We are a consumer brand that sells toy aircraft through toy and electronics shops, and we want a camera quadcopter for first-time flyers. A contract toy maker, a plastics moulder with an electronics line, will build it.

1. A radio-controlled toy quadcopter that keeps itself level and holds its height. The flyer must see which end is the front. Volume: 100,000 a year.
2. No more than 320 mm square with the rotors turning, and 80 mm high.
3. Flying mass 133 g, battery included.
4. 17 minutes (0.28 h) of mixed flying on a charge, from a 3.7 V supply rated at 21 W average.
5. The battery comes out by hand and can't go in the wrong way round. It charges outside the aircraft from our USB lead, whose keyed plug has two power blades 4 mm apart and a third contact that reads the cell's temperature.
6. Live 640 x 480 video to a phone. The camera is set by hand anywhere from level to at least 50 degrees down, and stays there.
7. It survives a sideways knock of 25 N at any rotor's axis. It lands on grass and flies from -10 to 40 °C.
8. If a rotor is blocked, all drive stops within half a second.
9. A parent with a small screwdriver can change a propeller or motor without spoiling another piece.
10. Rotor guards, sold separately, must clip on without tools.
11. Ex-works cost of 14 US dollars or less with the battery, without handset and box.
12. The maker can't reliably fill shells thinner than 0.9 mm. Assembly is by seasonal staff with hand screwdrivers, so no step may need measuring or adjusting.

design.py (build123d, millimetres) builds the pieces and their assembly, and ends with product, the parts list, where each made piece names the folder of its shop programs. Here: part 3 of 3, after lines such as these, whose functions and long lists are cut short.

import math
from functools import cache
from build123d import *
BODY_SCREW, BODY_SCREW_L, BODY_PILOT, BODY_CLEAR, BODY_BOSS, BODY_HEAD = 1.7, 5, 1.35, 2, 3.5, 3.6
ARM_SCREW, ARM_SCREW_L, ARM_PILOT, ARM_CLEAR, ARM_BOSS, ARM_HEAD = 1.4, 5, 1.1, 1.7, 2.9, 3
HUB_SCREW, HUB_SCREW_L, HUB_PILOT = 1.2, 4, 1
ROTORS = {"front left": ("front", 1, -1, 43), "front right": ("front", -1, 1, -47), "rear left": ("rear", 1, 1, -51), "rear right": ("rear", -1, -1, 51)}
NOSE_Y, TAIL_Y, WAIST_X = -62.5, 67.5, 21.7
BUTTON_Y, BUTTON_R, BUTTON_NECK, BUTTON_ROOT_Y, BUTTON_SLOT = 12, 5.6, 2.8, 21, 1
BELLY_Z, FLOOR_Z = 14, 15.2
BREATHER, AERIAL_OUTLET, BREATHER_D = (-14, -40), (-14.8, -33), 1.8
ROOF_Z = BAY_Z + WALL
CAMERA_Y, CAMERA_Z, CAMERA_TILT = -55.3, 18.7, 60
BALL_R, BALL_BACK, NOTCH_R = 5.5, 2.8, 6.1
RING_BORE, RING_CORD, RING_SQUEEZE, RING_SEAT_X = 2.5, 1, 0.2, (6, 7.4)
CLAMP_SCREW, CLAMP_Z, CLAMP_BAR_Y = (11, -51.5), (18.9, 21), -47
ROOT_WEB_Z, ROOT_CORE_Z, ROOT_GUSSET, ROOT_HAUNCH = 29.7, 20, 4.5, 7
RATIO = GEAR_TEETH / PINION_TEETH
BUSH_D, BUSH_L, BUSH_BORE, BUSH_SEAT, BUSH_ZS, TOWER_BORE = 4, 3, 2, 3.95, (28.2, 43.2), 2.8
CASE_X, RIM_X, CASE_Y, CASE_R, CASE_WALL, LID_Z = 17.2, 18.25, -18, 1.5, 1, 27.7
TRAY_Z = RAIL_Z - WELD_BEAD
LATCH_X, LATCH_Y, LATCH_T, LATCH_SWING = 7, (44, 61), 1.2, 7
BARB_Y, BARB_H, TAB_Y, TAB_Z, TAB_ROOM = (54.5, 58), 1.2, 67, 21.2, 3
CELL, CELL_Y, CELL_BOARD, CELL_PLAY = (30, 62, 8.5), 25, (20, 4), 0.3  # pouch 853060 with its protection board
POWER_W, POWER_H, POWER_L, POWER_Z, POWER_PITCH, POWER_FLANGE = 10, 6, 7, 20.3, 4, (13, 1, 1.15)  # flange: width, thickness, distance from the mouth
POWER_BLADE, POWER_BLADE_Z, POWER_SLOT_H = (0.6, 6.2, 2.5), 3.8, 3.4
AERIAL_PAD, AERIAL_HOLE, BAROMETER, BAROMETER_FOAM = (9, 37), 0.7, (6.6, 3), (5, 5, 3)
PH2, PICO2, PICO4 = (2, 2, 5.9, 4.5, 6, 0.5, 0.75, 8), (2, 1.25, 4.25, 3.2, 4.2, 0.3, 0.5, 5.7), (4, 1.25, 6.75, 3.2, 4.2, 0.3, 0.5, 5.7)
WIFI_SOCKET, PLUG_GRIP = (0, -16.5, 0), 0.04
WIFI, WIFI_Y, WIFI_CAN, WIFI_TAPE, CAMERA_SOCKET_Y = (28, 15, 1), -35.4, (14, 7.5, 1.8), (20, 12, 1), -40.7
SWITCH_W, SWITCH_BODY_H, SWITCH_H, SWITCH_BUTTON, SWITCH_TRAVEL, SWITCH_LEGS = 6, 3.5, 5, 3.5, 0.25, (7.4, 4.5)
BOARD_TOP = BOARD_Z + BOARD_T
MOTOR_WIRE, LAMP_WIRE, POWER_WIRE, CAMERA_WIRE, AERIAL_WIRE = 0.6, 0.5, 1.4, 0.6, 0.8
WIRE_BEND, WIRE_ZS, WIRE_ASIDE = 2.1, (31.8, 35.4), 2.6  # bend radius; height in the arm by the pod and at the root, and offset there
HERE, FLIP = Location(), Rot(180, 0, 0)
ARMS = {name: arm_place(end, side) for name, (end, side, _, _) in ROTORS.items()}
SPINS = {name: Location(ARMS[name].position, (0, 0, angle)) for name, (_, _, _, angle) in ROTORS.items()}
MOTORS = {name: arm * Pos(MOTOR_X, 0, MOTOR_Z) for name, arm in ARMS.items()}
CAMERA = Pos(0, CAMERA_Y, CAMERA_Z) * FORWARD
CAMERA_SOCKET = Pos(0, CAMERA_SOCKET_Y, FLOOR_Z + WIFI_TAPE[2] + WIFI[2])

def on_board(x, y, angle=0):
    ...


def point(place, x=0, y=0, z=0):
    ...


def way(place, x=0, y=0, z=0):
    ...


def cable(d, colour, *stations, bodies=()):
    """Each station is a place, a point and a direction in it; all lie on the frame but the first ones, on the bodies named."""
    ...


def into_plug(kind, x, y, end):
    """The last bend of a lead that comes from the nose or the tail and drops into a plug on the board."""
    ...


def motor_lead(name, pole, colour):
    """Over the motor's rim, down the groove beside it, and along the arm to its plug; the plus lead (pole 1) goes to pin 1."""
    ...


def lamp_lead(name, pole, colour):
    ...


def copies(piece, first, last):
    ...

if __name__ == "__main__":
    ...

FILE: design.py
    BLACK, ORANGE, BRIGHT_ORANGE = "#1d1d1f plastic", "#ee6428 plastic", "#ff7d26 plastic"
    ABOVE, BELOW, AHEAD, BEHIND = [0, 0, 1], [0, 0, -1], [0, -1, 0], [0, 1, 0]
    MOTOR = "8520 brushed drone motor, coreless, 8.5 x 20, 3.7 V, 46000 rpm, 2 A, 1 mm shaft with straight knurl, 120 mm leads"  # two of each hand, told apart by their leads' colours
    MOTOR_LEAD, LED_LEAD = "wire-to-board connector PH 2.0, 2 pins, 2 A", "wire-to-board connector 1.25, 2 pins, 1 A"
    WIFI_LEAD, SWITCH = "wire-to-board connector 1.25, 4 pins, 1 A", "tactile switch 6 x 6 x 5, surface mount, 1.6 N"
    CAMERA_LEAD = "wire-to-board connector 1.25, 4 pins, 1 A, surface mount"
    CAMERA_UNIT = "camera module 640 x 480, 3.3 V, with lens and lead"

    def made(folder, material="ABS", finish=BLACK):
        return {"folder": folder, "material": material, "finish": finish}

    def bought(name, material, finish, grams):
        return {"bought": name, "material": material, "finish": finish, "grams": grams}

    def put(names, source=None, travel=None):
        names = [names] if isinstance(names, str) else names
        return {"put": names, "from": source, "travel": travel} if source else {"put": names}

    bodies, joints, couples, drives, joins, arm_groups, rotor_steps = {"frame": ["Belly-1"]}, [], [], [], [], [], []
    for k, (name, (end, side, hand, _)) in enumerate(ROTORS.items(), 1):
        colour = "Orange" if end == "front" else "Black"
        arm, cover = f"{name.capitalize()} arm-1", f"{name.capitalize()} arm cover-1"
        propeller, cap = f"{colour} propeller {'CCW' if hand > 0 else 'CW'}-1", f"{colour} spinner-{1 if side > 0 else 2}"
        lower_bush, upper_bush = copies("Bush", 2 * k - 1, 2 * k)
        rotor, motor = f"{name} rotor", f"{name} motor"
        bodies[rotor] = [f"Rotor shaft-{k}", f"Main gear-{k}", f"Shaft collar-{k}", propeller, f"Hub screw-{k}", cap]
        bodies[motor] = [f"Motor shaft-{k}", f"Pinion-{k}"]
        joints += [{"name": rotor, "type": "hinge", "on": "frame", "moves": rotor, "at": point(ARMS[name], z=BUSH_ZS[1]), "axis": [0, 0, hand]},
                   {"name": motor, "type": "hinge", "on": "frame", "moves": motor, "at": point(MOTORS[name]), "axis": [0, 0, hand]}]
        couples.append({"follows": motor, "drive": rotor, "ratio": -RATIO, "between": [f"Pinion-{k}", f"Main gear-{k}"]})
        # 0.77 mN m per ampere above 0.12 A, through the gears at 90%: 1.4 A lasting, and the controller's limit of 1.8 A, which is 5300 rpm and 57 g of lift. It hovers at 4300 rpm
        drives.append({"joint": rotor, "by": [f"Motor can-{k}", f"Motor shaft-{k}"], "rated": 0.0055, "peak": 0.0072, "speed": 31800, "brake": False})
        joins += [[lower_bush, arm, "press"], [upper_bush, arm, "press"], [f"Motor can-{k}", arm, "press"], [f"Pinion-{k}", f"Motor shaft-{k}", "press"],
                  [f"Main gear-{k}", f"Rotor shaft-{k}", "press"], [cap, propeller, "snap"],
                  [f"LED-{k}", "Grille-1" if end == "front" else cover, "glue"],
                  [f"Motor socket-{k}", "Flight board-1", "solder"], [f"LED socket-{k}", "Flight board-1", "solder"],
                  # Every plug holds by its friction lock and comes off by hand
                  [f"Motor plug-{k}", f"Motor socket-{k}", "press"], [f"LED plug-{k}", f"LED socket-{k}", "press"]]
        arm_groups += [
            {"group": motor, "steps": [put([f"Motor can-{k}", f"Motor shaft-{k}"]), put(f"Pinion-{k}", BELOW, 8)]},
            {"group": f"{name} shaft", "steps": [put(f"Rotor shaft-{k}"), put(f"Main gear-{k}", ABOVE, 45)]},
            *([{"group": f"{name} cover", "steps": [put(cover), put(f"LED-{k}", ABOVE, 12)]}] if end == "rear" else []),
            {"group": f"{name} arm", "steps": [
                put(arm), put(lower_bush, BELOW, 10), put(upper_bush, ABOVE, 10), put(f"@{motor}", BELOW, 28), put(f"@{name} shaft", BELOW, 45),
                put(f"@{name} cover" if end == "rear" else cover, BELOW, 12), put(copies("Small screw", 5 * k - 4, 5 * k), BELOW, 30)]}]
        rotor_steps += [put(f"Shaft collar-{k}", ABOVE, 22), put(propeller, ABOVE, 20), put(f"Hub screw-{k}", way(SPINS[name], y=hand), 8), put(cap, ABOVE, 10)]

    wifi_top, camera_plug_z = CAMERA_SOCKET.position.Z, CAMERA_SOCKET.position.Z + PICO4[-1]
    wifi_back, (aerial_x, aerial_y) = WIFI_Y + WIFI[1] / 2 - 1.5, AERIAL_OUTLET
    cables = [motor_lead(name, pole, colour) for name, (_, _, hand, _) in ROTORS.items() for pole, colour in zip((1, -1), ("red", "blue") if hand < 0 else ("white", "black"))]
    cables += [lamp_lead(name, pole, colour) for name in ROTORS for pole, colour in ((1, "red"), (-1, "black"))]
    for pole, d, colour in ((1, POWER_WIRE, "red"), (0, LAMP_WIRE, "white"), (-1, POWER_WIRE, "black")):
        x, board_y, board_z = pole * POWER_PITCH / 2, CELL_Y - CELL[1] / 2 + CELL_BOARD[1] / 2, FLOOR_Z + 1 + CELL[2] / 2
        cables.append(cable(d, colour, (HERE, (x, board_y, board_z), (0, -0.6, 0.8)), (HERE, (x, CASE_Y + POWER_L, POWER_Z + POWER_BLADE_Z), AHEAD), bodies=["battery"] * 2))
    for k, colour in enumerate(("yellow", "green", "black", "red")):
        x = (k - 1.5) * PICO4[1]
        cables.append(cable(LAMP_WIRE, colour, (HERE, (x, wifi_back, wifi_top), ABOVE), (HERE, (x, wifi_back, BOARD_TOP + 1), ABOVE), *into_plug(PICO4, x, WIFI_SOCKET[1], "front")))

    cables += [
        cable(CAMERA_WIRE, "orange", (CAMERA, (0, 0, -BALL_BACK), BELOW), (HERE, (0, CLAMP_BAR_Y - 2, CLAMP_Z[1] + 1.5), (0, 0.3, 1)), (HERE, (0, CAMERA_SOCKET_Y - 3.5, ROOT_WEB_Z + 1.3), BEHIND),
              (HERE, (0, CAMERA_SOCKET_Y, camera_plug_z), BELOW), bodies=["camera"]),
        # Quarter-wave aerials: the radio's lies on the roof at the tail, the WiFi module's comes out through the floor
        cable(LAMP_WIRE, "grey", (HERE, (*AERIAL_PAD, BOARD_TOP), ABOVE), (HERE, (AERIAL_PAD[0], AERIAL_PAD[1] + WIRE_BEND, BOARD_TOP + WIRE_BEND), BEHIND),
              (HERE, (AERIAL_PAD[0], 62, ROOF_Z + LAMP_WIRE / 2), BEHIND)),
        cable(AERIAL_WIRE, "white", (HERE, (aerial_x + 6, aerial_y, wifi_top), ABOVE), (HERE, (aerial_x + 3, aerial_y, wifi_top + 3), (-1, 0, 0)), (HERE, (aerial_x, aerial_y, wifi_top), BELOW),
              (HERE, (aerial_x, aerial_y, BELLY_Z + 0.5), BELOW), (HERE, (aerial_x + 1.8, aerial_y + 2.4, BELLY_Z - 2.5), (0.6, 0.8, 0)), (HERE, (aerial_x + 6.6, aerial_y + 8.8, BELLY_Z - 1), (0.6, 0.8, 0.3)))]

    product = {
        "name": "Sky Patrol camera quadcopter toy",
        "yearly": 100000,
        "pieces": {
            "Belly": made("belly"),
            "Canopy": made("canopy", finish=ORANGE),
            "Canopy inlay": made("inlay"),
            "Grille": made("grille"),
            **{f"{name.capitalize()} arm{half}": made(f"{name} arm{half}".replace(" ", "_")) for half in ("", " cover") for name in ROTORS},
            "Bush": bought("oil-soaked sintered bronze bush 2 x 4 x 3", "sintered bronze", "bronze", 0.19),
            "Pinion": made("pinion", "PA6", "white plastic"),
            "Main gear": made("main_gear", "acetal (POM)"),
            "Rotor shaft": made("rotor_shaft", "stainless steel 304", "stainless steel"),
            "Shaft collar": made("collar", "acetal (POM)", "#e6dede plastic"),
            "Orange propeller CW": made("propeller_cw", "PP", BRIGHT_ORANGE),
            "Orange propeller CCW": made("propeller_ccw", "PP", BRIGHT_ORANGE),
            "Black propeller CW": made("propeller_cw", "PP"),
            "Black propeller CCW": made("propeller_ccw", "PP"),
            "Orange spinner": made("spinner", "PP", BRIGHT_ORANGE),
            "Black spinner": made("spinner", "PP"),
            "Camera ball": made("camera_ball"),
            "Camera clamp": made("camera_clamp"),
            "Battery tray": made("battery_tray"),
            "Battery lid": made("battery_lid"),
            "Cell pad": made("cell_pad", "foam", "black foam"),
            "Foam tape": made("foam_tape", "foam", "white foam"),
            "Barometer foam": made("barometer_foam", "foam", "black foam"),
            "Flight board": made("flight_board", "FR4", "green"),
            "Motor can": bought(MOTOR, "steel, nickel plated", "nickel", 4.85),
            "Motor shaft": bought(MOTOR, "stainless steel", "steel", 0.15),
            "Cell": bought("lithium polymer pouch cell 853060, 3.7 V, 1.6 Ah, 15 C, with protection board and thermistor", "foil pouch, lithium polymer", "silver foil", 28.5),
            "Battery socket": bought("keyed blade socket with flange, two poles at 4 mm pitch, 15 A, and a thermistor contact", "PA6", BLACK, 0.65),
            "Battery plug": bought("two-blade battery plug, right-angle board header, 4 mm pitch, 15 A", "PA6", BLACK, 0.9),
            "Camera module": bought(CAMERA_UNIT, "PC", BLACK, 0.4),
            "Camera lens": {"bought": CAMERA_UNIT, "material": "glass", "finish": "#b0203a plastic"},
            "Friction ring": {"bought": f"ORING {RING_BORE}x{RING_CORD}"},
            "WiFi module": bought("WiFi camera module 2.4 GHz, 3.7 V, 0.9 W, with wire aerial", "FR4", "#1c4f8f plastic", 1.8),
            "LED": {"bought": "LED 3", "finish": "clear"},
            "Power switch body": bought(SWITCH, "PA6", BLACK, 0.25),
            "Power switch button": bought(SWITCH, "acetal (POM)", "grey plastic", 0.03),
            "Motor socket": bought(MOTOR_LEAD, "PA6", "white plastic", 0.12),
            "Motor plug": bought(MOTOR_LEAD, "PA6", "white plastic", 0.1),
            "LED socket": bought(LED_LEAD, "PA6", "#e8e0c8 plastic", 0.04),
            "LED plug": bought(LED_LEAD, "PA6", "white plastic", 0.03),
            "WiFi socket": bought(WIFI_LEAD, "PA6", "#e8e0c8 plastic", 0.07),
            "WiFi plug": bought(WIFI_LEAD, "PA6", "white plastic", 0.05),
            "Camera socket": bought(CAMERA_LEAD, "PA6", "#e8e0c8 plastic", 0.07),
            "Camera plug": bought(CAMERA_LEAD, "PA6", "white plastic", 0.05),
            "Body screw": {"bought": f"TAPPING {BODY_SCREW}x{BODY_SCREW_L}", "finish": "blackened steel"},
            "Small screw": {"bought": f"TAPPING {ARM_SCREW}x{ARM_SCREW_L}", "finish": "blackened steel"},
            "Hub screw": {"bought": f"TAPPING {HUB_SCREW}x{HUB_SCREW_L}"},
        },
        "bodies": {
            **bodies,
            "camera": ["Camera ball-1", "Camera module-1", "Camera lens-1", *copies("Friction ring", 1, 2)],
            "battery": ["Battery tray-1", "Battery lid-1", "Cell-1", "Cell pad-1", "Battery socket-1"],
            "switch button": ["Power switch button-1"],
        },
        "joins": [
            *joins,
            ["Canopy inlay-1", "Canopy-1", "glue"], ["Camera module-1", "Camera ball-1", "glue"],
            ["Camera lens-1", "Camera module-1", "glue"],  # the module comes with its lens
            ["Foam tape-1", "Belly-1", "glue"], ["WiFi module-1", "Foam tape-1", "glue"],
            ["Barometer foam-1", "Flight board-1", "glue"],  # it drapes over the sensor and sticks by its rim; drawn flat on the bare board
            ["Power switch body-1", "Flight board-1", "solder"], ["WiFi socket-1", "Flight board-1", "solder"], ["WiFi plug-1", "WiFi socket-1", "press"],
            ["Battery plug-1", "Flight board-1", "solder"], ["Camera socket-1", "WiFi module-1", "solder"], ["Camera plug-1", "Camera socket-1", "press"],
            ["Cell pad-1", "Battery lid-1", "glue"],
            ["Battery lid-1", "Battery tray-1", "weld"],  # by ultrasound, along the whole rim; drawn as moulded, before the ridge melts and the halves close by its height
        ],
        "joints": [
            *joints,
            {"name": "camera tilt", "type": "hinge", "on": "frame", "moves": "camera", "at": point(CAMERA), "axis": [1, 0, 0], "range": [0, CAMERA_TILT],
             "holds_by": ["Friction ring-1", "Camera clamp-1"]},
            {"name": "battery slide", "type": "slide", "on": "frame", "moves": "battery", "at": [0, CELL_Y, TRAY_Z], "axis": BEHIND, "range": [0, TAIL_Y - CASE_Y], "comes_out": True,
             "after": {"battery latch": LATCH_SWING}},
            # The canopy's tongue bends 0.55 to push the button, and the switch's own dome pushes it back; only the button moves here
            {"name": "switch stroke", "type": "slide", "on": "frame", "moves": "switch button", "at": point(on_board(0, BUTTON_Y), z=SWITCH_H), "axis": BELOW, "range": [0, SWITCH_TRAVEL]},
        ],
        "stops": [{"joint": "camera tilt", "at": tilt, "between": ["Camera ball-1", "Belly-1"]} for tilt in (0, CAMERA_TILT)],
        "limbs": [
            {"name": "battery latch", "of": "Battery lid-1", "box": [[-LATCH_X - 0.3, LATCH_Y[0], TAB_Z - 0.5], [LATCH_X + 0.3, TAB_Y + 0.3, LID_Z + BARB_H + 0.5]],
             "at": [0, LATCH_Y[0], LID_Z - LATCH_T / 2], "axis": [-1, 0, 0], "range": [0, LATCH_SWING]},
        ],
        "couples": couples,
        "drives": drives,
        "balances": True,
        # Rail VBAT: the cell, 3.7 V, 4 A in a hover, 5.6 A mean and 7.7 A peak, through its protection board, two 22 AWG leads and the blade connector, whose header is soldered in the flight board
        #   the battery is charged out of the aircraft by the USB charging lead (an accessory, as the handset is), which plugs into the same keyed socket and reads the thermistor there
        #   each motor, 1.8 A peak, as its plug is rated at 2 A: its own low-side MOSFET (CSD17313Q2, 5 A), flyback diode and 25 milliohm shunt, by a 30 AWG pair and a PH plug; no brakes, no encoders
        #   a blocked motor would draw 6 to 8 A: the controller reads each shunt every millisecond, cuts the duty back to 1.8 A, and stops all four after 0.2 s of a stall
        #   four LEDs, 10 mA each: one MOSFET (AO3400A) and a resistor each, by a 32 AWG pair and a 1.25 plug
        #   WiFi module, 0.25 A: a high-side MOSFET (AO3401A), by the four-wire lead, which also has the serial line; the module feeds the camera at 3.3 V by its own lead
        # Rail +3V0: regulator MCP1700 on VBAT, 40 mA, on the board only: controller, inertial sensor, barometer, radio and the power button
        # The power button, the handset's stop command or a lost link takes all four gates low; pull-downs hold them there
        "cables": cables,
        "order": [
            *arm_groups,
            {"group": "camera", "steps": [
                put("Camera ball-1"), put(["Camera module-1", "Camera lens-1"], BEHIND, 10), put("Friction ring-1", [1, 0, 0], 4), put("Friction ring-2", [-1, 0, 0], 4)]},
            {"group": "grille", "steps": [put("Grille-1"), put(copies("LED", 1, 2), BEHIND, 8)]},
            {"group": "canopy", "steps": [put("Canopy-1"), put("Canopy inlay-1", BELOW, 22)]},
            {"group": "board", "steps": [
                put("Flight board-1"), put(["Power switch body-1", "Power switch button-1"], ABOVE, 8),
                put([*copies("Motor socket", 1, 4), *copies("LED socket", 1, 4), "WiFi socket-1"], ABOVE, 8), put("Battery plug-1", BELOW, 8), put("Barometer foam-1", ABOVE, 8)]},
            {"group": "WiFi", "steps": [put("WiFi module-1"), put("Camera socket-1", ABOVE, 8)]},
            {"group": "battery lid", "steps": [put("Battery lid-1"), put("Cell pad-1", BELOW, 10)]},
            {"group": "battery", "steps": [put("Battery tray-1"), put(["Cell-1", "Battery socket-1"], ABOVE, 12), put("@battery lid", ABOVE, 8)]},
            put("Belly-1"),
            {"put": ["@camera"], "path": [[0, 0, 2.2], [0, 1.4, 0], [0, 0, 25]]}, put("Camera clamp-1", ABOVE, 25), put(copies("Small screw", 21, 22), ABOVE, 25),
            put("Foam tape-1", ABOVE, 25), put("@WiFi", ABOVE, 25), put("Camera plug-1", ABOVE, 25),
            *[step for k, name in enumerate(ROTORS, 1) for step in (put(f"@{name} arm", ABOVE, 20), put(copies("Body screw", 2 * k - 1, 2 * k), ABOVE, 15))],
            put("@board", ABOVE, 25), put(copies("Body screw", 9, 12), ABOVE, 15), put("@grille", ABOVE, 15),
            put([*copies("Motor plug", 1, 4), *copies("LED plug", 1, 4), "WiFi plug-1"], ABOVE, 10),
            put("@canopy", ABOVE, 25), put(copies("Body screw", 13, 18), BELOW, 25),
            *rotor_steps,
            put("@battery", BEHIND, 90),
        ],
        "show": [
            {"move": {"camera tilt": 45}, "seconds": 0.8},
            {"move": {"camera tilt": 15}, "seconds": 0.6},
            {"move": {"switch stroke": SWITCH_TRAVEL}, "seconds": 0.2},
            {"move": {"switch stroke": 0}, "light": True, "seconds": 0.2},
            {"move": {f"{name} rotor": 360 for name in ROTORS}, "seconds": 1.2, "steady": True},
            {"move": {f"{name} rotor": 3600 for name in ROTORS}, "seconds": 3, "steady": True},
        ],
        "spec": {"size": [None, None, 70], "grams": 133, "volts": 3.7, "watts": 21, "run_hours": 0.28, "celsius": [-10, 40]},
    }
